Hi, model makers, jewellers and people who make their own circuit boards keep telling us the same thing: hand drills snap their fine bits, and workshop drills are too coarse. I'd like us to make a small bench drill press for them, run from a 230 V earthed socket. Think 8,000 a year and a middle price. It should feel like a proper machine tool, but these people pay for it themselves.

It has to drill 0.8 mm holes in circuit board and 3 mm holes in brass and aluminium. That means a slow speed of 2,200 rpm at most, a fast one of at least 7,500 and something in between, with at least three times the torque at the slow end. Give it 25 mm of travel and a reach of 120 mm in from the edge of the work. A 160 x 100 mm board should lie flat on the table, and work 80 mm high should fit under the bit. A 50 N pull by hand should put at least 100 N on the bit, in one sweep without changing grip, and the bit must come back up by itself. Someone will lean on it with 100 N at the end of travel, and it has to survive that. Users want to drill to a set depth, and to guide work along a straight edge that stays square within 0.5 mm in 100. They also want to read distances off the table.

It must take bits with 1, 1.5, 2, 2.4, 3 and 3.2 mm shanks, and standard small chucks with a 3/8-24 thread. It lives in a dusty room under a 400 mm shelf and gets carried about, so keep it under 4.5 kg. It has to pass the European safety rules for mains tools. We're an ordinary small-machine maker. We assemble, turn, mill and grind, and have regular suppliers for castings, forgings, extrusions, sheet metal, welding, sintering, plastics, rubber, springs, heat treatment, finishing, electronics and catalogue parts.

# The design

## What the drilling asks for

A 3 mm drill in aluminium at 0.05 mm a turn needs about 1,000 × 0.05 × 3² / 8 = 56 N mm, which is little. Speed range, feel and stiffness matter more than power. The load cases are:

- **Working pull:** 50 N at the lever, about 160 N at the bit.
- **Leaning:** 100 N at the lever, either against the end stop or through the bit.
- **Belt:** its steady pull on whatever carries the pulley.

## Main choices

| Question | Chosen | Alternative, and why it loses |
|---|---|---|
| Three speeds with more torque when slow | Stepped pulleys and a flat belt | Direct drive with electronic control: the motor gives the same 85 W / 628 rad/s = 0.14 N m limit at every speed, a ratio of 1 where 3 is asked |
| Where the belt pulls | On a sleeve that stays at one height | Pulley on the moving spindle: it would travel 30 mm, and a tread is 7.5 mm high |
| Feed | Toothed sector, 37 mm pitch radius | Pinion of 8 mm radius: 30 / 8 rad = 215° of lever, and 50 × 130 / 8 = 810 N, with no feel for a fine bit |
| Column | 20 mm | 16 mm: about 2.4 times the bending |
| Table and head | Hollow castings | Solid aluminium table: 220 × 120 × 30 mm weighs 2.1 kg, nearly half the allowance |

## Reach and height

The column's axis is 150 mm behind the spindle, so its face leaves 140 mm of reach. In front of it lies about 187 × 118 mm of flat table. The column is 296 mm long, with 26 mm in the base. With the head at its highest, a bit that stands 25 mm out of the nut is 107 mm above the table.

There, 160 N at 150 mm bends the column over 176 mm of free length: 24,000 × 176 / (206,000 × 7,760) = 0.0026 rad, or 0.15°. Leaning through the bit gives (13,000 − 600) / 37 = 335 N, and 335 × 150 / 517 = 97 MPa in the 17.4 mm neck above the foot.

Two pieces look after the head when its clamp is open. A slit clamp ring on the column, drawn tight by an M4 screw, carries it, as it would drop without one; the lower cover's trough ends 1 mm in front of the ring. A 1.5 mm key in the clamp's 2 mm slit runs in a groove of the column and keeps the head over the table. Swung to the rear, 2.3 of the machine's 3.6 kg would lie 82 mm behind the column's axis and the centre of gravity about 15 mm behind the base, so a loose machine would tip. The groove lets the column bend about 2 % more.

## One belt for three speeds

The motor runs at 6,000 rpm. Its steps are 14, 27 and 36 mm; the spindle's are 46, 34.5 and 25 mm. With the 0.8 mm belt counted in, that gives 1,900, 4,730 and 8,560 rpm.

At 100 mm between centres each pair needs close to 297 mm of belt. An elastic 280 mm belt is therefore stretched about 6 % on any pair, has about 18 N in each strand, and is rolled across by hand. At a friction of 0.5 it passes about 22 N on the smallest step. The full 85 W would need 0.135 N m / 7.4 mm = 18 N. A 0.2 mm crown centres the belt. Slots in the motor plate only take up tolerance and ageing.

The sleeve has two 17 × 30 × 7 bearings of its own. Their seals don't touch, because rubbing seals of this size would eat much of a small motor's power at 8,560 rpm. I estimate 26 W of idle loss, to be measured.

## A quill that slides while it is driven

The spindle's upper end has flats 5.9 mm apart and slides in a 6 mm wide hole through the sleeve. At full stroke 14 mm is still engaged. Below, two sealed 608 bearings carry the spindle in the quill. A 30 N wave washer under the upper outer ring takes out their play.

A rack cut in the quill meets the sector. The 30 mm stroke takes 30 / 37 rad = 46° of lever. A torsion spring round the feed shaft gives 600 N mm at rest and about 860 at full stroke. At rest that is 16 N upward on a quill group of roughly 0.4 kg. A 6 mm bar stops the sector at the bottom; a polyurethane buffer ends the return. For set depths, two knurled nuts on a threaded rod land on a lug of the head.

## Holding bits, edges and zeros

Six collets cover the shanks. They close in a cone of 18° half angle, steep enough to let go when the nut is loosened. The nut's thread is 3/8-24, so a chuck fits in its place.

The fence clamps through a T-slot. Its 20 mm tongue has 0.05 mm of play. The table scale is a slightly bowed plastic strip, whose own spring holds it in a dovetail groove.

## Pieces and processes at 8,000 a year

| Pieces | Material and process | What it asks of the shape |
|---|---|---|
| Base, head | Aluminium A380, die-cast, powder coated, then machined | Thin walls, draft, cored bores, stock on machined faces |
| Fence, collar | Zinc, die-cast, few cuts, tumbled | Hollow underside, draft |
| Column | C45, turned, grooved with a saw, ground, shank hard-chromed | Lead-in for pressing, run-out for the saw |
| Quill, feed shaft | C45, turned and ground | Grinding stock |
| Spindle, collets | 42CrMo4 quenched and tempered, turned, ground | Reliefs, thin jaws |
| Lever, stop bar | 42CrMo4 quenched and tempered, turned, plated | Thread reliefs |
| Collet nut, guide screw, drive sleeve | Free-cutting steel, turned | Thread run-outs, through hole for the broach |
| Pulleys, hub | Aluminium 6061, turned | Bore and outside in one chucking |
| Sector | Sintered steel | One outline, no undercut |
| Motor plate, head key | Galvanised sheet, stamped | Holes clear of edges |
| Covers, switch box, knob, cord clamp | ABS, flame-retardant near the mains, and PA6 for the clamp; moulded | Even walls, draft |
| Scales | ABS sheet for the table, aluminium for the depth stop; laser-cut and engraved | Bow cut into the table scale's outline |
| Return spring, slot nut | Spring wire, wound; mild steel bar, sawn and tapped | Straight legs; a plain bar section |
| Rectifier board | FR4, etched, parts soldered | Wide gaps at mains voltage |

Motor, bearings, belt, switch, cord, plug, screws, pins, clips, the column's ring and ball knob are bought.

## Order of assembly

1. Press the lower bearing on the spindle and both into the quill; add the wave washer and the upper bearing, whose outer ring floats.
2. Press sleeve and bearings into the head, fit the ring, and press on the pulley.
3. Slide in the quill and fit its guide screw, then the anchor pin, sector, spring, feed shaft with lever, and stop bar.
4. Add collar and depth rod, then motor and belt.
5. Wire and close the switch box; fit the lower cover, then glue the key into the slit and fit the clamp lever.
6. Fit scale, column (its groove to the rear), ring and fence to the base, lower the head onto the ring and clamp it. Add belt cover, knob, collet and nut.

## Check against the brief

| Target | Verdict |
|---|---|
| 2,200 rpm at most, 7,500 at least, one between | Met: 1,900, 8,560 and 4,730 |
| Slow torque 3 times the fast | Met by the ratios: 4.5 |
| Travel 25 mm, reach 120 mm | Met: 30 and 140 mm |
| 160 × 100 mm board flat; work 80 mm high | Met: 187 × 118 mm; 107 mm |
| 100 N from a 50 N pull | Met before friction, with the base bolted down: (6,500 − 860) / 37 = 152 N at full stroke |
| One sweep, self-return | Met on paper: 46°; 16 N against about 4 N of weight |
| 100 N lean | Stop bar and lever hold on paper: 354 MPa in the bar, 368 MPa at the lever's root, both in quenched and tempered steel that yields at about 900. The C45 feed shaft must still be worked out where the lever's 7 mm hole weakens it |
| Depth stop, distance scale | Met: any depth up to 30 mm; 100 mm in millimetre steps |
| Edge square to 0.5 mm in 100 | Not shown: play alone allows 0.25 mm, and about 0.4 mm where a notch in the slot shortens the tongue's guide. The tolerances of slot, tongue and cast edge must be added up, and the edge milled if they exceed the rest |
| Shanks, 3/8-24 chucks | Met: collets of 1, 1.5, 2, 2.4, 3 and 3.2 mm; 3/8-24 spindle nose |
| 400 mm shelf | Met: 347 mm with the head at its highest |
| 4.5 kg | To be weighed with the changes below: I aimed at 3.3 kg, but estimate 3.7 without them |
| 0.8 mm and 3 mm holes; dust | To be tested, once the quill's play is cured |
| Mains safety | Missed until cover switch, guard and no-volt switch are worked out; then to be tested |
| Carried about | Missed: it tips when it isn't bolted down, until it has its feet |
| Middle price | Not costed; to be done for 8,000 a year before release |
| Feel of a proper machine tool | To be tried by users |

Weak spots, of which I accept only the second:

- The quill has 0.03 mm of play in its bore. At full stroke only 43 mm of it is guided, so a bit tip 99 mm below the bore can move about 0.08 mm either way. That is a tenth of a 0.8 mm bit's diameter, too much to leave. A sprung shoe would cure this, at the cost of more parts, and has to be worked out.
- The head can drop only as far as its ring, but lowering it still takes a hand: the ring is loosened with a hexagon key and set first, then the head is let down onto it. This makes setting the height slower.
- Standing loose, the machine tips forward under a 50 N pull at the top of the stroke: 29 N of that acts forward, 251 mm up, which is 7.4 N m against about 5 N m from its weight. The base must be bolted down. As it gets carried about, it must be safe loose too: the base needs front feet with rubber soles, as the pull also drags it forward. Their length must be worked out for the highest head, where the pull makes about 9 N m, and their grip tried on a dusty bench.
- The belt cover has no interlock; the plug must be pulled before a speed change. A switch under the cover must trip the no-volt switch named below when it is lifted, so that closing it doesn't start the drill. Its place and its mains leads have to be worked out.
- Nothing guards the bit, and the plain rocker switch lets the drill restart after a power cut. I count the safety rules as missed until both are changed. The drill needs a clear guard round nut and bit, which has to let the collar travel its 30 mm and open for changing bits, and a no-volt switch for the rocker, with a box worked out round it.

The model that follows doesn't have five of these changes yet: quill shoe, feet, cover switch, guard and no-volt switch. All five hold up its release.

design.py (build123d, millimetres) builds the pieces and their assembly, and ends with product, the parts list, where each made piece names the folder of its shop programs. Its other words: bodies: what moves as one, the first standing still; joins: how the copies of a body hold; joints: a tree, each at 0 in the pose drawn; after: joints that move first; holds_by: the pair that keeps a setting, or hand, or load; flexible: thin and springy; stops: copies that meet at the end of a range; couples: gears, screws, belts and cables; springs: their two ends; cables: drawn only; order: each copy with the way it comes from, and how far; show: about six seconds of the product at work; comes_out: pulls right out; beside: lies by the product; in_place: wound, tied or threaded where it sits; yearly: how many are made in a year; spec: the ratings, loads, sizes and flows of such a product; turn: leaves its place by turning. Part 1 of 3:

FILE: design.py
"""Miniature bench drill press: 230 V, 85 W, three belt speeds, 30 mm stroke, 140 mm throat."""
from functools import cache
from itertools import pairwise
from math import acos, asin, atan2, cos, degrees, dist, pi, radians, sin, tan

from build123d import *


# Base and column. The spindle's axis is x = y = 0.
TABLE_L, TABLE_W, TABLE_H, TABLE_X = 220, 120, 30, 62
TABLE_T, BASE_WALL, BASE_DRAFT, TABLE_STOCK, RIB_Z = 2.5, 2.2, 1, 0.5, 9
DRILL_HOLE_D, BOLT_WELL_D, BOLT_X, BOLT_Y = 11, 12, 124, 30
SLOT_Y, SLOT_W, SLOT_END, NOTCH_XS = -43.5, 7, 124, (-44, 0, 62)
TEE_W, TEE_H, LIP_T = 11, 6, 2.5
SCALE_X, SCALE_Y, SCALE_L, SCALE_W, SCALE_T, SCALE_SINK = -44, -54.5, 100, 6.1, 0.8, 0.4
DOVETAIL_W, SCALE_BOW = 8, 1  # a fingertip slides the ABS scale to its zero; its bow, sprung 0.7 under the flanks, holds it with about 2 N of drag
COLUMN_X, COLUMN_D, COLUMN_L, FOOT_D, FOOT_L = 150, 20, 296, 18, 26
FENCE_X, FENCE_W, FENCE_L, FENCE_H, FENCE_Y0, FENCE_SEAT, FINGER_W = 31, 21, 116, 9, -60, 4.5, 16
TONGUE_L, TONGUE_W, TONGUE_H = FENCE_W - 1, SLOT_W - 0.05, 5  # under the fence; keeps it square and carries the nut along
RELIEF_W, RELIEF_H = 3, 0.3  # beside the tongue, so that the fence lies flat
SLOT_NUT_L, SLOT_NUT_W, SLOT_NUT_T = 12, 10, 5

# Head. Heights from here on count from its underside.
HEAD_Z, HEAD_H, FRONT_X, REAR_X = 146, 92, -28, 172
BAND_Z, BAND_Y, BAND_R, FLARE_Z = 81, 36, 12, 51
BODY_Y, BODY_H, BODY_X, NOSE_X, NOSE_Y, NECK_X = 37.5, 80, 42, -19, 19, 25
SNOUT_X, SNOUT_Y, SPINE_X, SPINE_Y, SPINE_H = -7, 15.5, 180, 4, 87
WALL, CORE_Z, CORE_DRAFT, SIDE_DRAFT = 2.5, 57, 1.3, 1  # the two cores meet at CORE_Z
EJECTOR_MARKS = ((53, 10), (111, 10), (111, 68.5))
POST_XS, POST_Y, DECK_Z = (68, 139.5), 26, 84  # posts for motor plate and lower cover
CLAMP_X, CLAMP_Y, SLIT_W = 167.5, 38, 2
KEY_T, KEY_H, KEY_IN = 1.5, 24, 2.1  # in the clamp's slit; keeps the head over the table
KEYWAY_W, KEYWAY_DEPTH, KEYWAY_L, KEYWAY_SAW_D = 1.6, 2.5, 185, 50  # the column's groove, open at the top
REST_D, REST_H, REST_SCREW_X, REST_SEAT_Y = 40, 12, 14.8, 3.5  # the slit ring on the column that carries the head
STUD_X, GUIDE_Z, ANCHOR, STOP = 51, 33, (30, 73), (38, 6)
STOP_BOSS_Y, STOP_SEAT_Y = 41, 37.5
STOP_D, STOP_SHOULDER_Y, PIN_D = 6, 35, 4
ROD_X, ROD_Y, LUG_L, LUG_H, LUG_TOP, BUFFER_H, BUFFER_GIVE = 22, 33, 24, 8, 12.3, 10, 2.2  # depth stop and return buffer
WIRE_HOLE, EARTH, EARTH_BOSS = (131, 27), (147, 28), 4
FACING_D, FACING_STOCK = 10, 0.4  # the earth boss and the motor's posts are faced bare after coating

# Feed: module 1 sector and rack
STROKE, FEED_X, FEED_Z, FEED_D, FEED_BOSS_Y = 30, 50, 29, 12, 43.5
MODULE, FULL_TEETH, TEETH, SECTOR_T, SECTOR_HUB_D, BACKLASH = 1, 74, 11, 8, 22, 0.08
PITCH_R = MODULE * FULL_TEETH / 2
SWING = degrees(STROKE / PITCH_R)
SECTOR_ANGLE = 180 - SWING / 2
LEVER_ANGLE, LEVER_R, LEVER_D, LEVER_Y, BALL_D = 144, 130, 7.5, 50, 25
HUB_Y, HUB_L, HUB_D, HUB_TIP_D = 38.5, 20, 24.5, 19.5
SPIGOT_D, END_PLAY = 7, 0.25  # the lever's knurled end, pressed through the shaft
PIN_ANGLE = LEVER_ANGLE + 90 - SECTOR_ANGLE

# Return spring, wound round the feed shaft: 5.5 N mm a degree, 600 N mm at rest and 860 at full stroke
SPRING_R, SPRING_WIRE, SPRING_PITCH, SPRING_COILS, SPRING_PRELOAD, SPRING_Y = 8, 2, 2.4, 9, 110, 5.5
SHORT_LEG, LONG_LEG, LEG_SET, SET_AT, SET_R, POST_R, POST_ANGLE = 28, 44, 20, 6, 8, 26, 15

# Quill and spindle
QUILL_D, QUILL_Z, QUILL_L, QUILL_BORE, QUILL_PLAY = 28, -15, 88, 20, 0.03
RACK_Z = FEED_Z + STROKE / 2 - QUILL_Z
DOG_D, GROOVE_DEPTH = 3.3, 2
COLLAR_BORE, PEG_D, PEG_Y = 26.5, 2.5, 11.9  # the collar sits against a shoulder, and a dog point pegs it to the quill
B608, B6903 = (8, 22, 7, 12.5), (17, 30, 7, 21.2)  # C3 play; the 608s have lip seals, the 6903s under the cover non-contact ones: bore, outside, width, over the inner ring
QUILL_SEAT_D, HEAD_SEAT_D, JOURNAL_D, SLEEVE_D = B608[1] - 0.01, B6903[1] - 0.01, B608[0] + 0.005, B6903[0] + 0.005  # N7 and k5
FLOAT_SEAT_D, WAVE_GAP = B608[1] + 0.01, 1  # H6: the upper outer ring floats on a wave washer, which preloads both bearings
SPINDLE_TOP, FLATS_L, FLATS_AF, TOMMY_Z, TOMMY_D = 140, 47.5, 5.9, -4, 4  # from the quill's lower end
NOSE_D, NOSE_PITCH, NOSE_END = 9.525, 25.4 / 24, -22  # 3/8-24 UNF, takes a standard drill chuck
COLLET_D, COLLET_CONE, CONE_L, SHANK_D, JAW_L, COLLET_RELIEF = 5, 18, 2.5, 3, 8, 3.4
SPARE_BORES = (1, 1.5, 2, 2.4, 3.2)  # the rest of the collet set
SAW_D, SAW_W, SAW_Y, SAW_END, SLIT_ANGLES = 20, 0.5, 10.3, 7.5, (0, 120, 240)  # the collet's slits
NUT_D, NUT_L, NUT_Z, NUT_BORE, NUT_DEPTH, NUT_AF = 14, 16, -29, 8.5, 12.5, 12
COLLAR_D, COLLAR_H, EAR_T, EAR_GAP, EAR_Y, PINCH_Y = 37, 7, 4.8, 3.4, -26.5, -22.5

# Belt drive: 1,900, 4,730 and 8,560 rpm from a motor of 6,000
MOTOR_X, MOTOR_D, MOTOR_L, MOTOR_SHAFT_D, MOTOR_SHOULDER, MOTOR_SCREW_Y = 100, 52, 80, 6, 2.5, 16
MOTOR_STEPS, SPINDLE_STEPS, STEP_H, CROWN, PULLEY_Z = (14, 27, 36), (46, 34.5, 25), 7.5, 0.2, 96
BELT_W, BELT_T, BELT_L = 6, 0.8, 280  # stretched 6 % on any step, to 18 N a strand
MOTOR_HUB_D, HUB_RELIEF, SET_SCREW_Z, PLATE_T, PLATE_SLOT_W, TAKE_UP = 17, 2.5, -6, 1.5, 4.4, 3
SEAT_Z, SEAT_TOP, SLEEVE_L, FLANGE_D, PULLEY_BORE = 77, 94.3, 24, 20.5, 16
RING_D, RING_T, RING_Z = 31.4, 1.2, SEAT_Z + 2 * B6903[2]  # DIN 472 ring over the sleeve's two bearings

# Covers and switch box
SHELL, COVER_H, KNOB_D, KNOB_H, KNOB_SINK, KNOB_RIBS = 2, 38, 27.5, 13, 2.5, 24
LOCATOR_XS, LOCATOR_T, LOCATOR_Y, LOCATOR_H = (0, 155), 1.9, 29.6, 3.5  # the belt cover's ribs reach into the head's rim
TRAY_H, TRAY_RIM_H, TRAY_X0, TRAY_X1, TRAY_BOSS_H = 18, 5.5, 40, 123, 9
BOX_W, BOX_H, BOX_D, BOX_Z, BOX_DRAFT = 31, 57, 38, 32.5, 0.7
BOX_SCREW_Y = 24.5
BOX_SEAT, BOX_MID, SWITCH_Y, CORD_Y = 14, 18.5, 13, -17.5
CORD_D = 6.2
GRIP_X, GRIP_PITCH, GRIP_Z, GRIP_T = 7.7, 11.4, 15.7, 3  # cord clamp
SADDLE_X, SADDLE_Z, GRIP_TOOTH = 1.9, 21.2, 1  # the clamp's tooth kinks the cord between two saddles
BOARD_W, BOARD_H, BOARD_Y, BOARD_Z, BOARD_T = 24, 28, 6, 30, 1.6
BOARD_HOLES = ((9, 11), (-9, -11))
BOARD_PADS = {"L": (-9, 11), "N": (-9, 5.2), "minus": (-9, 0.1), "plus": (-9, -5)}

UP = (Align.CENTER, Align.CENTER, Align.MIN)
DOWN = (Align.CENTER, Align.CENTER, Align.MAX)


def slope(angle):
    return tan(radians(angle))


def polar(r, angle):
    return r * cos(radians(angle)), r * sin(radians(angle))


def turned(outline):
    """A solid of revolution about z from (diameter, z) corners."""
    with BuildPart() as body:
        with BuildSketch(Plane.XZ):
            Polygon([(0, outline[0][1]), *[(d / 2, z) for d, z in outline if d], (0, outline[-1][1])], align=None)
        revolve(axis=Axis.Z)
    return body.part


def ring(outside, bore, height):
    with BuildPart() as body:
        Cylinder(outside / 2, height, align=UP)
        Hole(bore / 2, height)
    return body.part


def peg(at, way, d, length, draft=0):
    """A round boss, pin or hole from a point along a direction; draft narrows it."""
    plane = Plane(at, z_dir=way)
    if draft:
        return Solid.make_cone(d / 2, d / 2 - length * slope(draft), length, plane)
    return Solid.make_cylinder(d / 2, length, plane)


def drilled(at, way, d, depth):
    """A blind hole that ends in the drill's point."""
    return Plane(at, z_dir=way).location * turned([(d, 0), (d, depth), (0, depth + d / 2 / slope(59))])


def tapped(at, way, d, pitch, thread, depth):
    """A blind tapped hole."""
    core = d - pitch
    return Plane(at, z_dir=way).location * turned([(d, 0), (d, thread), (core, thread), (core, depth), (0, depth + core / 2 / slope(59))])


def both_sides(half):
    """A closed outline from its half on +y."""
    return [*half, *[(x, -y) for x, y in reversed(half) if y]][::-1]


def rib(at, length, width, height, draft, r=0):
    """A drafted block on its root at `at`; a negative height hangs it."""
    with BuildPart() as block:
        with BuildSketch(Plane(at, x_dir=(1, 0, 0), z_dir=(0, 0, height))):
            RectangleRounded(length, width, r) if r else Rectangle(length, width)
        extrude(amount=abs(height), taper=draft)
    return block.part


def pocket(at, length, width, depth, draft):
    """The room between ribs, open downward, with rounded corners."""
    with BuildPart() as room:
        add(rib(at, length, width, depth, draft))
        fillet(room.edges() - room.edges().group_by(Axis.Z)[0], 1.5)
    return room.part


# ---------------------------------------------------------------- stand

@cache
def base_casting():
    top, under, left = TABLE_H + TABLE_STOCK, TABLE_H - TABLE_T, TABLE_X - TABLE_L / 2
    wells = [(BOLT_X, -BOLT_Y), (BOLT_X, BOLT_Y)]
    slot_l, slot_floor = SLOT_END - left + 10, TABLE_H - LIP_T - TEE_H
    with BuildPart() as hollow:  # ribbed underside
        add(rib((TABLE_X, 0, 0), TABLE_L + 1 - 2 * BASE_WALL, TABLE_W + 1 - 2 * BASE_WALL, RIB_Z, 2, 2.5))
        inset = BASE_WALL - 0.5 + RIB_Z * slope(2) - 0.9
        xs, ys = (left + inset, 0, TABLE_X, COLUMN_X, left + TABLE_L - inset), (inset - TABLE_W / 2, -BOLT_Y, 0, BOLT_Y, TABLE_W / 2 - inset)
        add([pocket(((x0 + x1) / 2, (y0 + y1) / 2, RIB_Z), x1 - x0 - 1.8, y1 - y0 - 1.8, under - RIB_Z, 2) for x0, x1 in pairwise(xs) for y0, y1 in pairwise(ys)])
        add(rib((SLOT_END - slot_l / 2 + 4, SLOT_Y, under), slot_l, TEE_W + 5, slot_floor - WALL - under, 3), mode=Mode.SUBTRACT)
        add(peg((0, 0, under), (0, 0, -1), DRILL_HOLE_D + 5, under - RIB_Z + 1, 2), mode=Mode.SUBTRACT)
        add(peg((COLUMN_X, 0, under), (0, 0, -1), FOOT_D + 11, under - 3, 2), mode=Mode.SUBTRACT)
        add([peg((*at, under), (0, 0, -1), BOLT_WELL_D + 5.5, under, 2) for at in wells], mode=Mode.SUBTRACT)
        add(rib((SCALE_X + 84, SCALE_Y - 1, under), 174, 11, -SCALE_T - SCALE_SINK, 3), mode=Mode.SUBTRACT)
    with BuildPart() as base:
        with BuildSketch(), Locations((TABLE_X, 0)):
            RectangleRounded(TABLE_L + 1, TABLE_W + 1, 4)
        extrude(amount=top, taper=BASE_DRAFT)
        chamfer(base.edges().group_by(Axis.Z)[-1], 1.3)
        add(hollow.part, mode=Mode.SUBTRACT)
        add(peg((0, 0, top), (0, 0, -1), DRILL_HOLE_D, top, 2), mode=Mode.SUBTRACT)
        add(peg((COLUMN_X, 0, top), (0, 0, -1), FOOT_D - 0.6, top, 1.3), mode=Mode.SUBTRACT)
        for at in wells:  # for M5 bench bolts
            add([peg((*at, top), (0, 0, -1), BOLT_WELL_D, top - 3, 2), peg((*at, 3), (0, 0, -1), 6, 3, 3)], mode=Mode.SUBTRACT)
        add(rib((SLOT_END - slot_l / 2 - 3, SLOT_Y, top), slot_l, SLOT_W - 0.8, slot_floor + 0.5 - top, 4), mode=Mode.SUBTRACT)
        add([rib((x - 2 * (x < 0), SLOT_Y, top), 6 + 5 * (x < 0), 10, -4, 5) for x in NOTCH_XS], mode=Mode.SUBTRACT)
        add(rib((SLOT_END - slot_l / 2 - 2, SCALE_Y, top), slot_l, SCALE_W - 1.2, -SCALE_T - SCALE_SINK, 8), mode=Mode.SUBTRACT)
    return base.part


DOVETAIL_END = SLOT_END - DOVETAIL_W / 2 + SCALE_T + SCALE_SINK


def make_base():
    end, start = SLOT_END - SLOT_W / 2, TABLE_X - TABLE_L / 2 - 10
    with BuildPart() as base:
        add(base_casting())
        split(bisect_by=Plane.XY.offset(TABLE_H), keep=Keep.BOTTOM)
        for width, height in ((SLOT_W, LIP_T + TEE_H), (TEE_W, TEE_H)):
            with BuildSketch(Plane.XY.offset(TABLE_H - LIP_T - TEE_H)), Locations(((start + end) / 2, SLOT_Y)):
                SlotCenterToCenter(end - start, width)
            extrude(amount=height, mode=Mode.SUBTRACT)
        with BuildSketch(Plane.XY.offset(TABLE_H - SCALE_T - SCALE_SINK)), Locations(((start + DOVETAIL_END) / 2, SCALE_Y)):
            SlotCenterToCenter(DOVETAIL_END - start, DOVETAIL_W)
        extrude(amount=SCALE_T + SCALE_SINK, taper=45, mode=Mode.SUBTRACT)
        with Locations((COLUMN_X, 0, TABLE_H)):
            Hole(FOOT_D / 2, TABLE_H)
    return base.part


COLUMN = [(FOOT_D - 1, 0), (FOOT_D + 0.05, 1.5), (FOOT_D + 0.05, FOOT_L - 2), (FOOT_D - 0.6, FOOT_L - 2), (FOOT_D - 0.6, FOOT_L),
          (COLUMN_D - 0.06, FOOT_L), (COLUMN_D - 0.06, COLUMN_L - 1.5), (COLUMN_D - 3, COLUMN_L)]


def make_column():
    with BuildPart() as column:
        add(turned(COLUMN))
        with BuildSketch(Plane.XZ.offset((SLIT_W - KEY_T) / 2)), Locations((COLUMN_D / 2 - KEYWAY_DEPTH + KEYWAY_SAW_D / 2, COLUMN_L)):
            SlotCenterToCenter(2 * KEYWAY_L, KEYWAY_SAW_D, rotation=90)
        extrude(amount=KEYWAY_W / 2, both=True, mode=Mode.SUBTRACT)
    return column.part


def make_column_ring():
    with BuildPart() as rest:
        add(ring(REST_D, COLUMN_D, REST_H))
        Box(REST_D, SLIT_W, 3 * REST_H, align=(Align.MIN, Align.CENTER, Align.CENTER), mode=Mode.SUBTRACT)
        add([peg((REST_SCREW_X, y, REST_H / 2), (0, side, 0), d, 20) for y, side, d in ((REST_SEAT_Y, 1, 7.6), (0, 1, 4.5), (0, -1, 4))], mode=Mode.SUBTRACT)
    return rest.part


def scale_ticks(length):
    """Place and length of each millimetre tick."""
    return [(mm + 2, 3.5 if mm % 10 == 0 else 2.5 if mm % 5 == 0 else 1.5) for mm in range(length + 1)]


def scale_strip(length, bow=0):
    with BuildPart() as strip:
        with BuildSketch():
            with BuildLine():
                ends = [[(x, y - bow / 2) for x in (0, length + 4)] for y in (-SCALE_W / 2, SCALE_W / 2)]
                for left, right in ends:
                    SagittaArc(left, right, bow) if bow else Line(left, right)
                for near, far in zip(*ends):
                    Line(near, far)
            make_face()
        extrude(amount=SCALE_T)
        with BuildSketch(Plane.XY.offset(SCALE_T)):
            add([Pos(x, (SCALE_W - bow) / 2 - 0.5 - tick / 2) * Face.make_rect(0.15, tick) for x, tick in scale_ticks(length)])
        extrude(amount=-0.3, mode=Mode.SUBTRACT)
    return strip.part


def make_table_scale():
    return scale_strip(SCALE_L, SCALE_BOW)


def make_depth_scale():
    return scale_strip(STROKE)


@cache
def fence_casting():
    """Origin under the clamp screw, on the table."""
    y0, y1 = FENCE_Y0 - SLOT_Y, FENCE_Y0 - SLOT_Y + FENCE_L
    with BuildPart() as fence:
        add(rib((0, (y0 + y1) / 2, 0), FENCE_W, FENCE_L, FENCE_H, 1))
        fillet(fence.edges().filter_by_position(Axis.Z, 1, FENCE_H), 0.8)
        add(peg((0, 0, FENCE_H), (0, 0, -1), 22.5, FENCE_H - FENCE_SEAT, 3), mode=Mode.SUBTRACT)
        add(rib((0, 0, FENCE_H), FENCE_W + 2, FINGER_W, FENCE_SEAT - FENCE_H, 3), mode=Mode.SUBTRACT)  # opens the recess to the fingers
        cell = (y1 - 13) / 3  # hollow underside and tongue
        add([pocket((0, 12 + cell * (k + 0.5), 0), FENCE_W - 4, cell - 2, FENCE_H - 2, 2.5) for k in range(3)], mode=Mode.SUBTRACT)
        add([pocket((0, y, 0), FENCE_W - 4, 6, FENCE_SEAT - 1.8, 2.5) for y in (-11, 8)], mode=Mode.SUBTRACT)
        add(rib((0, 0, 0), TONGUE_L, SLOT_W + 0.7, -TONGUE_H, 1.5, 0.8))
        add(rib((0, 0, -TONGUE_H), SLOT_NUT_L + 1, SLOT_W + 2, TONGUE_H - LIP_T + 0.3, 3), mode=Mode.SUBTRACT)
        add([peg((0, 0, 0), (0, 0, side), 5.3, FENCE_SEAT, -3) for side in (-1, 1)], mode=Mode.SUBTRACT)
    return fence.part


def make_fence():
    with BuildPart() as fence:
        add(fence_casting())
        with Locations((0, 0, RELIEF_H)), GridLocations(0, TONGUE_W + RELIEF_W, 1, 2):
            Box(FENCE_W + 2, RELIEF_W, TONGUE_H + RELIEF_H, align=DOWN, mode=Mode.SUBTRACT)
    return fence.part


def make_slot_nut():
    with BuildPart() as nut:
        Box(SLOT_NUT_L, SLOT_NUT_W, SLOT_NUT_T, align=UP)
        Hole(2.5)
    return nut.part


# ---------------------------------------------------------------- head

def band_plan(x0, x1, half, r, z):
    """A rounded plan whose ends lean away from y = 0, where the die parts."""
    lean = half * slope(SIDE_DRAFT)
    with BuildSketch(Plane.XY.offset(z), mode=Mode.PRIVATE) as plan:
        Polygon(both_sides([(x0, 0), (x0 + lean, half), (x1 - lean, half), (x1, 0)]), align=None)
        fillet([v for v in plan.vertices() if abs(v.Y) > 1], r)
    return plan.sketch

@cache
def head_outside():
    lean = slope(SIDE_DRAFT)
    with BuildPart() as head:
        with BuildSketch() as plan:
            Polygon(both_sides([(NECK_X, 0), (NECK_X + 0.3, NOSE_Y), (BODY_X, BODY_Y), (REAR_X - BODY_Y * lean, BODY_Y), (REAR_X, 0)]), align=None)
            fillet([v for v in plan.vertices() if v.X > COLUMN_X and abs(v.Y) > 1], 10)
            fillet([v for v in plan.vertices() if abs(v.X - BODY_X) < 0.1], 3)
        extrude(amount=BODY_H)
        chamfer(head.edges().group_by(Axis.Z)[-1], 2.4)
        with BuildSketch() as plan:
            Polygon(both_sides([(NOSE_X, 0), (NOSE_X + SNOUT_Y * lean, SNOUT_Y), (SNOUT_X, SNOUT_Y), (SNOUT_X + 0.3, NOSE_Y), (BODY_X, NOSE_Y)]), align=None)
            fillet([v for v in plan.vertices() if v.X < SNOUT_X - 1 and abs(v.Y) > 1], 3)
        extrude(amount=FLARE_Z + 14)
        chamfer(head.edges().filter_by_position(Axis.X, NOSE_X - 1, SNOUT_X - 1).group_by(Axis.Z)[0], 1.2)
        band = band_plan(FRONT_X, REAR_X, BAND_Y, BAND_R, BAND_Z)
        loft([band_plan(NOSE_X + 0.3, REAR_X - 12, SNOUT_Y - 0.3, 3, FLARE_Z), band_plan(NOSE_X - 1.7, REAR_X - 7, 22.5, 8, 66), band])
        extrude(band, HEAD_H - BAND_Z)
        chamfer(head.edges().group_by(Axis.Z)[-1], 0.8)
        with BuildSketch(Plane.XZ) as spine:  # stiffens the clamp's jaws
            with Locations((REAR_X - 2, 0)):
                Rectangle(SPINE_X - REAR_X + 2, SPINE_H, align=Align.MIN)
            fillet(spine.vertices().group_by(Axis.X)[-1], 4)
        extrude(amount=SPINE_Y, both=True, taper=3)
        for side in (-1, 1):
            add(peg((FEED_X, side * (BODY_Y - 1), FEED_Z), (0, side, 0), FEED_D + 6, FEED_BOSS_Y - BODY_Y + 1, 2))
            add(peg((STOP[0], side * 28, STOP[1]), (0, side, 0), 11.8, STOP_BOSS_Y - 28, 1.5))
        add([peg((CLAMP_X, 0, CORE_Z), (0, 1, 0), 14, CLAMP_Y, 1), peg((CLAMP_X, 0, CORE_Z), (0, -1, 0), 11.5, 19, 1.5)])
        add(peg((EARTH[0], 1 - BODY_Y, EARTH[1]), (0, -1, 0), 8.8, EARTH_BOSS + 1 + FACING_STOCK, 3))
        with Locations(Pos(STOP[0] - LUG_L / 2, NOSE_Y - 1, LUG_TOP - LUG_H / 2) * Rot(X=-90)):  # the depth stop's lug, tied to neck and boss
            add([rib((0, 0, 0), LUG_L, LUG_H, ROD_Y - NOSE_Y + 7, 1, 1), rib((0, 0, 0), LUG_L + 6, LUG_H + 6, 3.4, 45, 4)])
        add([peg((x, -BODY_Y, z), (0, 1, 0), 8, 0.4) for x, z in EJECTOR_MARKS], mode=Mode.SUBTRACT)
        with BuildSketch(Plane.XZ.offset(STOP_SEAT_Y)), Locations(STOP):  # holds the stop bar's nut
            RegularPolygon(3.65, 6, major_radius=False)
        extrude(amount=STOP_BOSS_Y - STOP_SEAT_Y, taper=-2, mode=Mode.SUBTRACT)
        add([peg((ANCHOR[0], side * BAND_Y, ANCHOR[1]), (0, -side, 0), 6, 11, 3) for side in (-1, 1)], mode=Mode.SUBTRACT)
    return head.part

def head_ribs(end):
    # Column sleeve, posts and webs, from where the cores meet to the height `end`
    high, way = end - CORE_Z, (0, 0, end - CORE_Z)
    post, deck = (min(end, DECK_Z + more) - CORE_Z for more in (FACING_STOCK, -1))
    ribs = [peg((COLUMN_X, 0, CORE_Z), way, COLUMN_D + 7, abs(high), CORE_DRAFT), rib((REAR_X - 6, 0, CORE_Z), 14, 2 * SPINE_Y, high, CORE_DRAFT)]
    for side in (-1, 1):
        for x in POST_XS:
            ribs += [peg((x, side * POST_Y, CORE_Z), way, 8.8, abs(post), CORE_DRAFT), rib((x, side * (POST_Y + 6), CORE_Z), 7 if x > MOTOR_X and side < 0 else 4.6, 12, deck, CORE_DRAFT)]
        ribs.append(Pos(POST_XS[1] + 3.5, side * 17.5) * Rot(Z=side * 22) * rib((0, 0, CORE_Z), 4.6, 16, deck, CORE_DRAFT))
    return ribs


def clamp_pin():  # cores the clamp screw's hole from the far side
    return Pos(CLAMP_X, CLAMP_Y, CORE_Z) * Rot(X=90) * turned([(9, 0), (7.3, 25), (5.7, 25), (4, 52)])


def clamp_boss():
    return [peg((CLAMP_X, 0, CORE_Z), (0, 1, 0), 13, BODY_Y), Pos(CLAMP_X, 0, CORE_Z) * Rot(X=90) * turned([(11, 0), (11, 18), (0, 19.5)])]


def bearing_boss():
    return peg((0, 0, CORE_Z), (0, 0, 1), B6903[1] + 7.5, SEAT_TOP - CORE_Z, 1.4)


@cache
def head_lower_core():
    # The room for motor and feed, and the cored bores, open downward
    nose, side, rear = NOSE_Y - WALL, BODY_Y - WALL, REAR_X - WALL - 0.5
    with BuildPart() as core:
        with BuildSketch() as plan:
            Polygon(both_sides([(12, nose), (NECK_X + 1.4, nose), (BODY_X + 1.2, side), (rear, side)]), align=None)
            fillet(plan.vertices().group_by(Axis.X)[-1], 7.5)
            fillet([v for v in plan.vertices() if NECK_X < v.X < FEED_X], 4)
        extrude(amount=CORE_Z, taper=CORE_DRAFT)
        for boss in (*clamp_boss(), *head_ribs(0), peg((0, 0, CORE_Z), (0, 0, -1), QUILL_D + 7, CORE_Z, CORE_DRAFT)):
            add(boss, mode=Mode.SUBTRACT)
        add(rib((15, 0, 0), 14, SECTOR_T + 4.5, CORE_Z, CORE_DRAFT))
        add([peg((x, 0, 0), (0, 0, 1), d - 0.6, CORE_Z, CORE_DRAFT) for x, d in ((0, QUILL_D), (COLUMN_X, COLUMN_D))])
    return core.part


@cache
def head_upper_core():
    # The belt tray and the cored bores, open upward
    depth = HEAD_H - CORE_Z
    with BuildPart() as flare:
        loft([band_plan(NOSE_X + 4, REAR_X, SNOUT_Y - 0.7, 2, CORE_Z), band_plan(NOSE_X - 0.5, REAR_X, 21, 6, 69.5), band_plan(FRONT_X + 2.5, REAR_X, BAND_Y - 2.8, 9, BAND_Z + 1.5)])
        add(rib((COLUMN_X / 2, 0, BAND_Z + 1.5), 250, 100, depth, 0))
        with BuildSketch(Plane.XY.offset(CORE_Z)):
            Polygon(both_sides([(NECK_X, 14), (BODY_X + 11, BODY_Y + 7), (REAR_X + 1, BODY_Y + 7)]), align=None)
        extrude(amount=depth, taper=-1.6)
    with BuildPart() as core:
        add(rib(((FRONT_X + REAR_X) / 2, 0, HEAD_H), REAR_X - FRONT_X - 6.5, 2 * BAND_Y - 6, -depth, 1.6, BAND_R - 3))
        add(flare.part, mode=Mode.INTERSECT)
        for boss in (*clamp_boss(), *head_ribs(HEAD_H), bearing_boss()):
            add(boss, mode=Mode.SUBTRACT)
        add([rib((STUD_X, 0, CORE_Z), 3.6, 2 * BODY_Y, DECK_Z - CORE_Z - 4, 1.6), peg((STUD_X, 0, CORE_Z), (0, 0, 1), 10.5, DECK_Z - CORE_Z, 1.6)], mode=Mode.SUBTRACT)
        add([rib((ANCHOR[0], y, CORE_Z), 9.5, 10, ANCHOR[1] - CORE_Z + 5, 1.6) for y in (-25, 25)], mode=Mode.SUBTRACT)
        add(peg((0, 0, SEAT_TOP), (0, 0, -1), B6903[1] - 0.5, SEAT_TOP - SEAT_Z - 0.4, 2))
        add(peg((0, 0, SEAT_Z + 1), (0, 0, -1), QUILL_D - 0.6, SEAT_Z + 1 - CORE_Z, 1.8))
        add(peg((COLUMN_X, 0, HEAD_H), (0, 0, -1), COLUMN_D - 0.6, depth, 1.6))
        add(peg((STUD_X, 0, DECK_Z), (0, 0, -1), 3.8, 11, 3))
    return core.part


@cache
def head_casting():
    with BuildPart() as head:
        add([head_outside(), bearing_boss().split(Plane.XY.offset(BAND_Z))])
        add([head_lower_core(), head_upper_core(), clamp_pin()], mode=Mode.SUBTRACT)
    return head.part


# Holes that are drilled in a jig: mouth, direction, diameter, depth; then pitch and length of the thread
HEAD_PLAIN_HOLES = [((STOP[0], -STOP_SEAT_Y, STOP[1]), (0, 1, 0), 4.2, 12),
                    ((STOP[0], STOP_BOSS_Y, STOP[1]), (0, -1, 0), STOP_D + 0.1, STOP_BOSS_Y + STOP_SHOULDER_Y),
                    *[((ANCHOR[0], 26 * side, ANCHOR[1]), (0, -side, 0), PIN_D, 8) for side in (-1, 1)],
                    ((ROD_X, ROD_Y, LUG_TOP - LUG_H), (0, 0, 1), 6, LUG_H + 2),
                    ((WIRE_HOLE[0], -BODY_Y, WIRE_HOLE[1]), (0, 1, 0), 7, 4.5)]
HEAD_TAPPED_HOLES = [*[((x, y, DECK_Z), (0, 0, -1), 4, 12, 0.7, 9.5) for x in POST_XS for y in (-POST_Y, POST_Y)],
                     *[((x, y, 0), (0, 0, 1), 3, 10.5, 0.5, 8.5) for x in POST_XS for y in (-POST_Y, POST_Y)],
                     *[((POST_XS[1], -BODY_Y, BOX_Z + y), (0, 1, 0), 2.5, 8, 0.45, 7) for y in (-BOX_SCREW_Y, BOX_SCREW_Y)],
                     ((STUD_X, 0, DECK_Z), (0, 0, -1), 5, 14, 0.8, 11.5),
                     ((EARTH[0], -BODY_Y - EARTH_BOSS, EARTH[1]), (0, 1, 0), 4, 10.5, 0.7, 9),
                     ((NOSE_X, 0, GUIDE_Z), (1, 0, 0), 4, 9.5, 0.5, 7.5),
                     ((CLAMP_X, -SLIT_W / 2, CORE_Z), (0, -1, 0), 6, 15, 1, 13)]


def make_head_key():  # lies against one side of the slit, round the clamp screw
    with BuildPart() as key:
        Box(2 * (CLAMP_X - COLUMN_X - COLUMN_D / 2 + KEY_IN), KEY_H, KEY_T, align=UP)
        Hole(3.3, KEY_T)
    return key.part


def make_head():
    with BuildPart() as head:
        add(head_casting())
        with Locations((0, 0, SEAT_TOP)):
            CounterBoreHole(QUILL_D / 2, HEAD_SEAT_D / 2, SEAT_TOP - SEAT_Z, SEAT_TOP + 1)
        add([peg((x, y, DECK_Z), (0, 0, 1), FACING_D, 1) for x in POST_XS for y in (-POST_Y, POST_Y)], mode=Mode.SUBTRACT)
        add(peg((EARTH[0], -BODY_Y - EARTH_BOSS, EARTH[1]), (0, -1, 0), FACING_D, 1), mode=Mode.SUBTRACT)
        with Locations((COLUMN_X, 0, HEAD_H)):
            Hole(COLUMN_D / 2, HEAD_H + 1)
        with Locations((COLUMN_X, 0, -1)):
            Box(40, SLIT_W, HEAD_H + 2, align=(Align.MIN, Align.CENTER, Align.MIN), mode=Mode.SUBTRACT)
        add(peg((FEED_X, -50, FEED_Z), (0, 1, 0), FEED_D, 100), mode=Mode.SUBTRACT)
        add(peg((0, 0, RING_Z), (0, 0, 1), RING_D, RING_T + 0.1), mode=Mode.SUBTRACT)
        add(peg((CLAMP_X, 0, CORE_Z), (0, 1, 0), 6.6, 50), mode=Mode.SUBTRACT)
        add([drilled(*hole) for hole in HEAD_PLAIN_HOLES], mode=Mode.SUBTRACT)
        add([tapped(at, way, d, pitch, thread, depth) for at, way, d, depth, pitch, thread in HEAD_TAPPED_HOLES], mode=Mode.SUBTRACT)
    return head.part


# ---------------------------------------------------------------- covers

def cover_body(inset):
    with BuildPart() as body:
        add(rib(((FRONT_X + REAR_X) / 2, 0, 0), REAR_X - FRONT_X - 2 * inset, 2 * (BAND_Y - inset), COVER_H - inset, 1.5, BAND_R - inset))
        chamfer(body.edges().group_by(Axis.Z)[-1], 6.5 - 0.6 * inset)
        fillet(body.edges().group_by(Axis.Z)[-1] + body.edges().group_by(Axis.Z)[-3], 7 - inset)
    return body.part


def air_outlets():  # notches in the far rim
    return [rib((x, BAND_Y - 1, 0), 3.5, 6, 12, 2) for x in range(76, 125, 6)]


def make_belt_cover():
    roof, floor, foot = COVER_H - SHELL, COVER_H - SHELL - KNOB_SINK, DECK_Z + 2.5 - HEAD_H
    lean, rim = roof * slope(0.5), BAND_Y - 3.2
    with BuildPart() as hollow:  # a sleeve round the column keeps fingers out
        add(cover_body(SHELL))
        add(peg((STUD_X, 0, roof), (0, 0, -1), KNOB_D + 2 + 2 * SHELL, KNOB_SINK, 5), mode=Mode.SUBTRACT)
        add(peg((COLUMN_X, 0, roof), (0, 0, -1), COLUMN_D + 5, roof - 1, 0.5), mode=Mode.SUBTRACT)
        add([rib((x, side * (LOCATOR_Y + 3), roof), LOCATOR_T, 6, -roof, 0.5) for x in LOCATOR_XS for side in (-1, 1)], mode=Mode.SUBTRACT)
    with BuildPart() as cover:
        add(cover_body(0))
        add([hollow.part, *air_outlets()], mode=Mode.SUBTRACT)
        add([rib((x, side * (LOCATOR_Y + lean + rim) / 2, 0), LOCATOR_T - 2 * lean, rim - LOCATOR_Y - lean, -LOCATOR_H, 0.5) for x in LOCATOR_XS for side in (-1, 1)])
        add(peg((STUD_X, 0, floor), (0, 0, -1), 9.6, floor - foot, 0.5))  # stands on the stud's nut as the rim seats
        add(peg((STUD_X, 0, COVER_H), (0, 0, -1), KNOB_D + 2, KNOB_SINK, 5), mode=Mode.SUBTRACT)
        add([peg((STUD_X, 0, foot), (0, 0, 1), 6.2, COVER_H - foot, 0.5), peg((COLUMN_X, 0, 0), (0, 0, 1), COLUMN_D + 1.8, COVER_H, 0.5)], mode=Mode.SUBTRACT)
    return cover.part


INSERT = [(7, 0), (7, 3.5), (6.2, 3.5), (6.2, 5.5), (7, 5.5), (7, KNOB_H - 2.5)]


def make_cover_knob():
    with BuildPart() as knob:
        add(peg((0, 0, 0), (0, 0, 1), KNOB_D, KNOB_H, 1.5))
        fillet(knob.edges().sort_by(Axis.Z)[-1], 2)
        flute = Solid.make_cone(1.05, 1.25, KNOB_H, Plane((KNOB_D / 2 + 0.15, 0, 0), z_dir=(-slope(1.5), 0, 1)))
        with PolarLocations(0, KNOB_RIBS, 180 / KNOB_RIBS):
            add(Pos(0, 0, -0.1) * flute, mode=Mode.SUBTRACT)
        with BuildSketch(Plane.XZ) as hollow:
            Polygon((5, 0), (KNOB_D / 2 - 2.6, 0), (KNOB_D / 2 - 2.9, KNOB_H - 2.5), (5.2, KNOB_H - 2.5), align=None)
            fillet(hollow.vertices().group_by(Axis.Y)[-1], 0.7)
        revolve(axis=Axis.Z, mode=Mode.SUBTRACT)
        add(turned(INSERT), mode=Mode.SUBTRACT)
    return knob.part


def tray_body(inset):
    """The lower cover's form: the head's plan, cut to a trough."""
    side, rear, low = BODY_Y - 1 - inset, REAR_X - 0.5 - inset, inset - TRAY_H
    with BuildPart() as trough:
        with BuildSketch(Plane.XZ) as profile:
            Polygon((NECK_X + 0.5 + inset, 0), (NECK_X + 1 + inset, 0.4 * inset - 5), (TRAY_X0 + 0.4 * inset, low), (TRAY_X1 - 0.6 * inset, low),
                    (TRAY_X1 + 6 - 0.6 * inset, inset - TRAY_RIM_H), (rear - 0.3, inset - TRAY_RIM_H), (rear, 0), align=None)
            fillet([v for v in profile.vertices() if v.Y < -1 and abs(v.X - TRAY_X1 - 6) > 2], 4 - inset)
        extrude(amount=BODY_Y, both=True)
    with BuildPart() as body:
        with BuildSketch(Plane.XY) as plan:
            Polygon(both_sides([(NECK_X - 3, NOSE_Y - 4.5 - 1.5 * inset), (BODY_X + 0.4 * inset, side), (rear + 1, side)]), align=None)
            fillet(plan.vertices().group_by(Axis.X)[-1], 11 - inset)
        extrude(amount=-TRAY_H, taper=2)
        add(trough.part, mode=Mode.INTERSECT)
    return body.part


VENTS = [(x, y) for x in range(78, 115, 6) for y in (-14, 14)]


def make_lower_cover():
    front, rear = ([(x, -POST_Y), (x, POST_Y)] for x in POST_XS)
    with BuildPart() as hollow:
        add(tray_body(SHELL))
        add([peg((*at, -TRAY_H), (0, 0, 1), 10.6, TRAY_H, 1.5) for at in front], mode=Mode.SUBTRACT)
        add([peg((*at, -TRAY_BOSS_H), (0, 0, 1), 7, TRAY_BOSS_H, 1) for at in rear], mode=Mode.SUBTRACT)
        add(peg((COLUMN_X, 0, -TRAY_RIM_H), (0, 0, 1), COLUMN_D + 6, TRAY_RIM_H, 1), mode=Mode.SUBTRACT)  # passes the head's weight to the ring
    with BuildPart() as tray:
        add(tray_body(0))
        add(hollow.part, mode=Mode.SUBTRACT)
        add([peg((*at, -TRAY_RIM_H), (0, 0, -1), 7.2, TRAY_BOSS_H - TRAY_RIM_H, 2) for at in rear])
        add([peg((*at, -TRAY_H), (0, 0, 1), 7, TRAY_H - 3, 1.5) for at in front], mode=Mode.SUBTRACT)
        with Locations(*front, *rear):
            Hole(1.7, TRAY_BOSS_H)
        with Locations((COLUMN_X, 0)):
            Hole(COLUMN_D / 2 + 0.6, TRAY_RIM_H)
        with BuildSketch(Plane.XY.offset(-TRAY_H)), Locations(*VENTS):
            SlotOverall(22, 2.5, rotation=90)
        extrude(amount=SHELL, mode=Mode.SUBTRACT)
    return tray.part


# ---------------------------------------------------------------- switch box: z points away from the head

BOX_SCREWS = [(0, -BOX_SCREW_Y), (0, BOX_SCREW_Y)]
GRIP_SCREWS = [(GRIP_X, CORD_Y - GRIP_PITCH / 2), (GRIP_X, CORD_Y + GRIP_PITCH / 2)]
BOARD_SCREWS = [(-x, y + BOARD_Y) for x, y in BOARD_HOLES]
SWITCH_HOLE, SLEEVE_HOLE = (19.4, 13), 8.4
SWITCH_PLACE = Pos(-BOX_W / 2 + BOX_MID * slope(BOX_DRAFT), SWITCH_Y, BOX_MID) * Rot(Y=BOX_DRAFT - 90) * Rot(Z=90)
SLEEVE_PLACE = Pos(BOX_W / 2 - BOX_MID * slope(BOX_DRAFT), CORD_Y, BOX_MID) * Rot(Y=90 - BOX_DRAFT)


def make_switch_box():
    floor = BOX_D - SHELL
    with BuildPart() as hollow:  # bosses and the cord's saddles
        add(rib((0, 0, 0), BOX_W - 2 * SHELL, BOX_H - 2 * SHELL, floor, BOX_DRAFT, 0.8))
        add([peg((*at, floor), (0, 0, -1), 7.6, floor, 0.7) for at in BOX_SCREWS], mode=Mode.SUBTRACT)
        add([rib((0, side * (BOX_SCREW_Y + 1.5), floor), 7.4, 3, -floor, 0.7) for side in (-1, 1)], mode=Mode.SUBTRACT)
        add([peg((*at, floor), (0, 0, -1), 4.8, floor - GRIP_Z, 0.6) for at in GRIP_SCREWS], mode=Mode.SUBTRACT)
        add(rib((GRIP_X, CORD_Y - GRIP_PITCH / 2 - 3, floor), 1.6, 6, GRIP_Z + 1 - floor, 0.6), mode=Mode.SUBTRACT)
        add([rib((GRIP_X + x, CORD_Y, floor), 1.4, GRIP_PITCH, SADDLE_Z - floor, 0.6) for x in (-SADDLE_X, SADDLE_X)], mode=Mode.SUBTRACT)
        add([peg((*at, floor), (0, 0, -1), 4.8, floor - BOARD_Z, 1) for at in BOARD_SCREWS], mode=Mode.SUBTRACT)
    with BuildPart() as box:
        add(rib((0, 0, 0), BOX_W, BOX_H, BOX_D, BOX_DRAFT, 2))
        fillet(box.edges().group_by(Axis.Z)[-1], 1.2)
        add(hollow.part, mode=Mode.SUBTRACT)
        for at in BOX_SCREWS:
            add([peg((*at, BOX_D), (0, 0, -1), 5.1, BOX_D - BOX_SEAT, 0.5), peg((*at, 0), (0, 0, 1), 3.1, BOX_SEAT, 0.5)], mode=Mode.SUBTRACT)
        add([peg((*at, GRIP_Z), (0, 0, 1), 1.85, 7.2, 0.6) for at in GRIP_SCREWS], mode=Mode.SUBTRACT)
        add([peg((*at, BOARD_Z), (0, 0, 1), 1.85, floor - BOARD_Z, 0.6) for at in BOARD_SCREWS], mode=Mode.SUBTRACT)
        with Locations(SWITCH_PLACE):
            Box(*SWITCH_HOLE, 2 * SHELL + 0.4, mode=Mode.SUBTRACT)
        with Locations(SLEEVE_PLACE):
            Cylinder(SLEEVE_HOLE / 2, 2 * SHELL + 0.4, mode=Mode.SUBTRACT)
    return box.part


def make_cord_clamp():
    with BuildPart() as bar:
        with BuildSketch():
            SlotCenterToCenter(GRIP_PITCH, 5.4, rotation=90)
        extrude(amount=GRIP_T, taper=1)
        add(rib((0, 0, 0), 1.8, CORD_D, -GRIP_TOOTH, 20))
        with GridLocations(0, GRIP_PITCH, 1, 2):
            Hole(1.2, GRIP_T)
    return bar.part


def make_board():  # fuse, suppression capacitor and bridge rectifier
    with BuildPart() as board:
        with BuildSketch():
            Rectangle(BOARD_W, BOARD_H)
            with Locations(*BOARD_HOLES):
                Circle(1.35, mode=Mode.SUBTRACT)
        extrude(amount=BOARD_T)
    return board.part


# ---------------------------------------------------------------- quill and spindle: z = 0 at the quill's lower end

GROOVE_Z = GUIDE_Z - QUILL_Z - BUFFER_GIVE
GROOVE_W, GROOVE_L = DOG_D + 0.2, BUFFER_GIVE + STROKE + 1
RACK_GAPS = [RACK_Z + (k - TEETH // 2) * pi * MODULE for k in range(TEETH)]
QUILL_OUTSIDE = [(COLLAR_BORE - 1, 0), (COLLAR_BORE, 0.5), (COLLAR_BORE, COLLAR_H), (QUILL_D - QUILL_PLAY, COLLAR_H), (QUILL_D - QUILL_PLAY, QUILL_L - 0.5), (QUILL_D - 1, QUILL_L)]
QUILL_SEATS = [(QUILL_SEAT_D, B608[2]), (FLOAT_SEAT_D, B608[2] + WAVE_GAP)]

def make_quill():
    r, pitch_x = QUILL_D / 2, FEED_X - PITCH_R
    with BuildPart() as quill:
        add(turned(QUILL_OUTSIDE))
        for end, (d, depth) in zip((Plane.YX, Plane.XY.offset(QUILL_L)), QUILL_SEATS):
            with Locations(end):
                CounterBoreHole(QUILL_BORE / 2, d / 2, depth, QUILL_L)
                Cone(d / 2, d / 2 + 0.3, 0.3, align=DOWN, mode=Mode.SUBTRACT)
        add(peg((0, PEG_Y, COLLAR_H / 2), (0, 1, 0), PEG_D + 0.05, 3), mode=Mode.SUBTRACT)
        with BuildSketch(Plane.XZ), Locations(*[(pitch_x, z) for z in RACK_GAPS]):
            half = [(x, (pi * MODULE / 2 + BACKLASH) / 2 + x * slope(20)) for x in (-1.25 * MODULE, 1.1 * MODULE)]
            Polygon(both_sides(half), align=None)
        extrude(amount=r, both=True, mode=Mode.SUBTRACT)
        with BuildSketch(Plane.YZ.offset(-r)), Locations((0, GROOVE_Z + GROOVE_L / 2)):  # for the guide screw
            SlotCenterToCenter(GROOVE_L, GROOVE_W, rotation=90)
        extrude(amount=GROOVE_DEPTH, mode=Mode.SUBTRACT)
    return quill.part


CLIP_D, CLIP_T, CLIP_GROOVE, UPPER_Z = 6, 0.7, 0.75, QUILL_L - B608[2]  # an E-clip on either side of the upper inner ring
MOUTH_D = COLLET_D + 2 * CONE_L * slope(COLLET_CONE)
SPINDLE_NOSE = [(NOSE_D - 1.5, NOSE_END), (NOSE_D, NOSE_END + 0.75), (NOSE_D, -9.5), (8.1, -9.5), (8.1, -7.5), (12, -7.5), (13, -7), (13, -0.5)]
SPINDLE_SHANK = [(11.5, -0.5), (11.5, 0), (JOURNAL_D, 0), (JOURNAL_D, 8), (7.7, 9), (7.7, UPPER_Z - 3), (JOURNAL_D, UPPER_Z - 2), (JOURNAL_D, QUILL_L),
                 (7.7, QUILL_L), (7.7, SPINDLE_TOP - 1), (5.7, SPINDLE_TOP)]
CLIP_ZS = (UPPER_Z - CLIP_GROOVE, QUILL_L)


def make_spindle():
    with BuildPart() as spindle:
        add(turned(SPINDLE_NOSE + SPINDLE_SHANK))
        add([Pos(0, 0, z) * ring(10, CLIP_D, CLIP_GROOVE) for z in CLIP_ZS], mode=Mode.SUBTRACT)
        add([drilled((0, 0, NOSE_END), (0, 0, 1), COLLET_D - 0.2, 12.5), peg((0, 0, NOSE_END), (0, 0, 1), COLLET_D, 12)], mode=Mode.SUBTRACT)
        add(peg((0, 0, NOSE_END), (0, 0, 1), MOUTH_D, CONE_L, COLLET_CONE), mode=Mode.SUBTRACT)
        add(peg((-10, 0, TOMMY_Z), (1, 0, 0), TOMMY_D, 20), mode=Mode.SUBTRACT)  # for the holding pin
        with BuildSketch(Plane.YZ), Locations((0, SPINDLE_TOP)), GridLocations(FLATS_AF + 8, 0, 2, 1):  # drive flats
            SlotCenterToCenter(2 * FLATS_L, 8, rotation=90)
        extrude(amount=5, both=True, mode=Mode.SUBTRACT)
    return spindle.part


NUT_SEAT = NUT_L - NUT_DEPTH
COLLET_Z = NUT_Z + 0.5
COLLET = [(4.6, 0), (4.6, 3 - (NUT_BORE - 4.6) / 2 / slope(59)), (7, 3 - (NUT_BORE - 7) / 2 / slope(59)), (7, NOSE_END - COLLET_Z - (7 - MOUTH_D) / 2 / slope(COLLET_CONE)),
          (COLLET_D - 0.03, NOSE_END - COLLET_Z + CONE_L + 0.015 / slope(COLLET_CONE)), (COLLET_D - 0.03, 17.6), (COLLET_D - 0.7, 17.9)]

def make_collet(bore=SHANK_D):
    with BuildPart() as collet:
        add(turned(COLLET))
        Hole(bore / 2, 20)
        add(drilled((0, 0, 20), (0, 0, -1), COLLET_RELIEF, 20 - JAW_L), mode=Mode.SUBTRACT)
        for angle in SLIT_ANGLES:
            with BuildSketch(Plane.XZ.rotated((0, 0, angle))), Locations((SAW_Y, 0)):
                SlotCenterToCenter(2 * SAW_END, SAW_D, rotation=90)
            extrude(amount=SAW_W / 2, both=True, mode=Mode.SUBTRACT)
    return collet.part


NUT = [(9, 0), (11.5, 3), (NUT_D - 1, 3), (NUT_D, 3.5), (NUT_D, 8.3), (NUT_D - 1.4, 8.3), (NUT_D - 1.4, 9.5), (NUT_D, 9.5), (NUT_D, NUT_L - 0.5), (NUT_D - 1, NUT_L)]
NUT_THREAD = 10.5


def make_collet_nut():
    with BuildPart() as nut:
        add(turned(NUT))
        add(tapped((0, 0, NUT_L), (0, 0, -1), NOSE_D, NOSE_D - NUT_BORE, NUT_THREAD, NUT_DEPTH), mode=Mode.SUBTRACT)
        Hole(2.5, NUT_L)
        with GridLocations(0, NUT_AF + 4, 1, 2):  # spanner flats
            Box(NUT_D, 4, NUT[4][1], align=UP, mode=Mode.SUBTRACT)
        with PolarLocations(NUT_D / 2 + 0.05, 36), Locations((0, 0, 9.5)):  # straight knurl
            Box(0.45, 0.45, NUT_L, rotation=(0, 0, 45), align=UP, mode=Mode.SUBTRACT)
    return nut.part


@cache
def collar_casting():
    with BuildPart() as collar:
        add(peg((0, 0, COLLAR_H), (0, 0, -1), COLLAR_D, COLLAR_H, 1.5))
        add(rib((0, EAR_Y + 6, COLLAR_H), 2 * EAR_T + EAR_GAP, 12, -COLLAR_H, 1, 0.8))
        with BuildSketch(Plane.XY.offset(COLLAR_H).rotated((0, 0, degrees(atan2(ROD_Y, ROD_X))))):  # carries the depth rod
            Polygon(both_sides([(12, 8), (dist((0, 0), (ROD_X, ROD_Y)), 4.5)]), align=None)
        extrude(amount=-COLLAR_H, taper=2)
        add(peg((ROD_X, ROD_Y, COLLAR_H), (0, 0, -1), 10.5, COLLAR_H, 2))
        add(rib((0, PEG_Y + 4, COLLAR_H), 8, 9, -COLLAR_H, 1, 1))  # for the dog-point screw
        add(peg((0, 0, COLLAR_H), (0, 0, -1), COLLAR_BORE - 0.5, COLLAR_H, 2), mode=Mode.SUBTRACT)
        add(rib((0, EAR_Y + 6, 0), EAR_GAP + 0.4, 20, COLLAR_H - 1.2, 2), mode=Mode.SUBTRACT)  # a web holds the ring shut until it is bored
        add(peg((ROD_X, ROD_Y, COLLAR_H), (0, 0, -1), 3.9, COLLAR_H, 2), mode=Mode.SUBTRACT)
    return collar.part


def make_collar():
    with BuildPart() as collar:
        add(collar_casting())
        Hole(COLLAR_BORE / 2, COLLAR_H)
        add(peg((0, PEG_Y, COLLAR_H / 2), (0, 1, 0), 4, 10), mode=Mode.SUBTRACT)
        with Locations((0, EAR_Y + 6, COLLAR_H)):
            Box(EAR_GAP, 20, 4, mode=Mode.SUBTRACT)
        with Locations((ROD_X, ROD_Y)):
            Hole(2.5, COLLAR_H)
        add([peg((0, PINCH_Y, COLLAR_H / 2), (side, 0, 0), d, 10) for side, d in ((-1, 3.4), (1, 3))], mode=Mode.SUBTRACT)
    return collar.part


GUIDE_SCREW = [(DOG_D - 0.4, -6.6), (DOG_D, -6.4), (DOG_D, -4.95), (4, -4.8), (4, -0.8), (DOG_D, -0.8), (DOG_D, 0), (16, 0), (16, 1.6), (15.2, 2)]


def make_guide_screw():  # keeps the quill from twisting
    with BuildPart() as screw:
        add(turned(GUIDE_SCREW))
        with Locations((0, 0, 2)):
            Box(20, 1.5, 1, align=DOWN, mode=Mode.SUBTRACT)
    return screw.part


# ---------------------------------------------------------------- feed: z runs along the shaft toward the lever

SHAFT_D, SHAFT_CLIP = FEED_D - 0.04, -FEED_BOSS_Y - END_PLAY
FEED_SHAFT = [(SHAFT_D - 1, -47.5), (SHAFT_D, -47), (SHAFT_D, SHAFT_CLIP - 1.15), (9, SHAFT_CLIP - 1.15), (9, SHAFT_CLIP), (SHAFT_D, SHAFT_CLIP), (SHAFT_D, 56), (SHAFT_D - 1, 56.5)]


def make_feed_shaft():
    with BuildPart() as shaft:
        add(turned(FEED_SHAFT))
        add([peg((0, -10, 0), (0, 1, 0), PIN_D, 20), peg((-10, 0, LEVER_Y), (1, 0, 0), SPIGOT_D, 20)], mode=Mode.SUBTRACT)
    return shaft.part


def flank(radius):
    """Half the angle of an involute tooth at that radius."""
    involute = lambda a: tan(a) - a
    return degrees((pi * MODULE / 2 - BACKLASH) / (2 * PITCH_R) + involute(radians(20)) - involute(acos(PITCH_R * cos(radians(20)) / radius)))


SPRING_POST = polar(POST_R, POST_ANGLE)
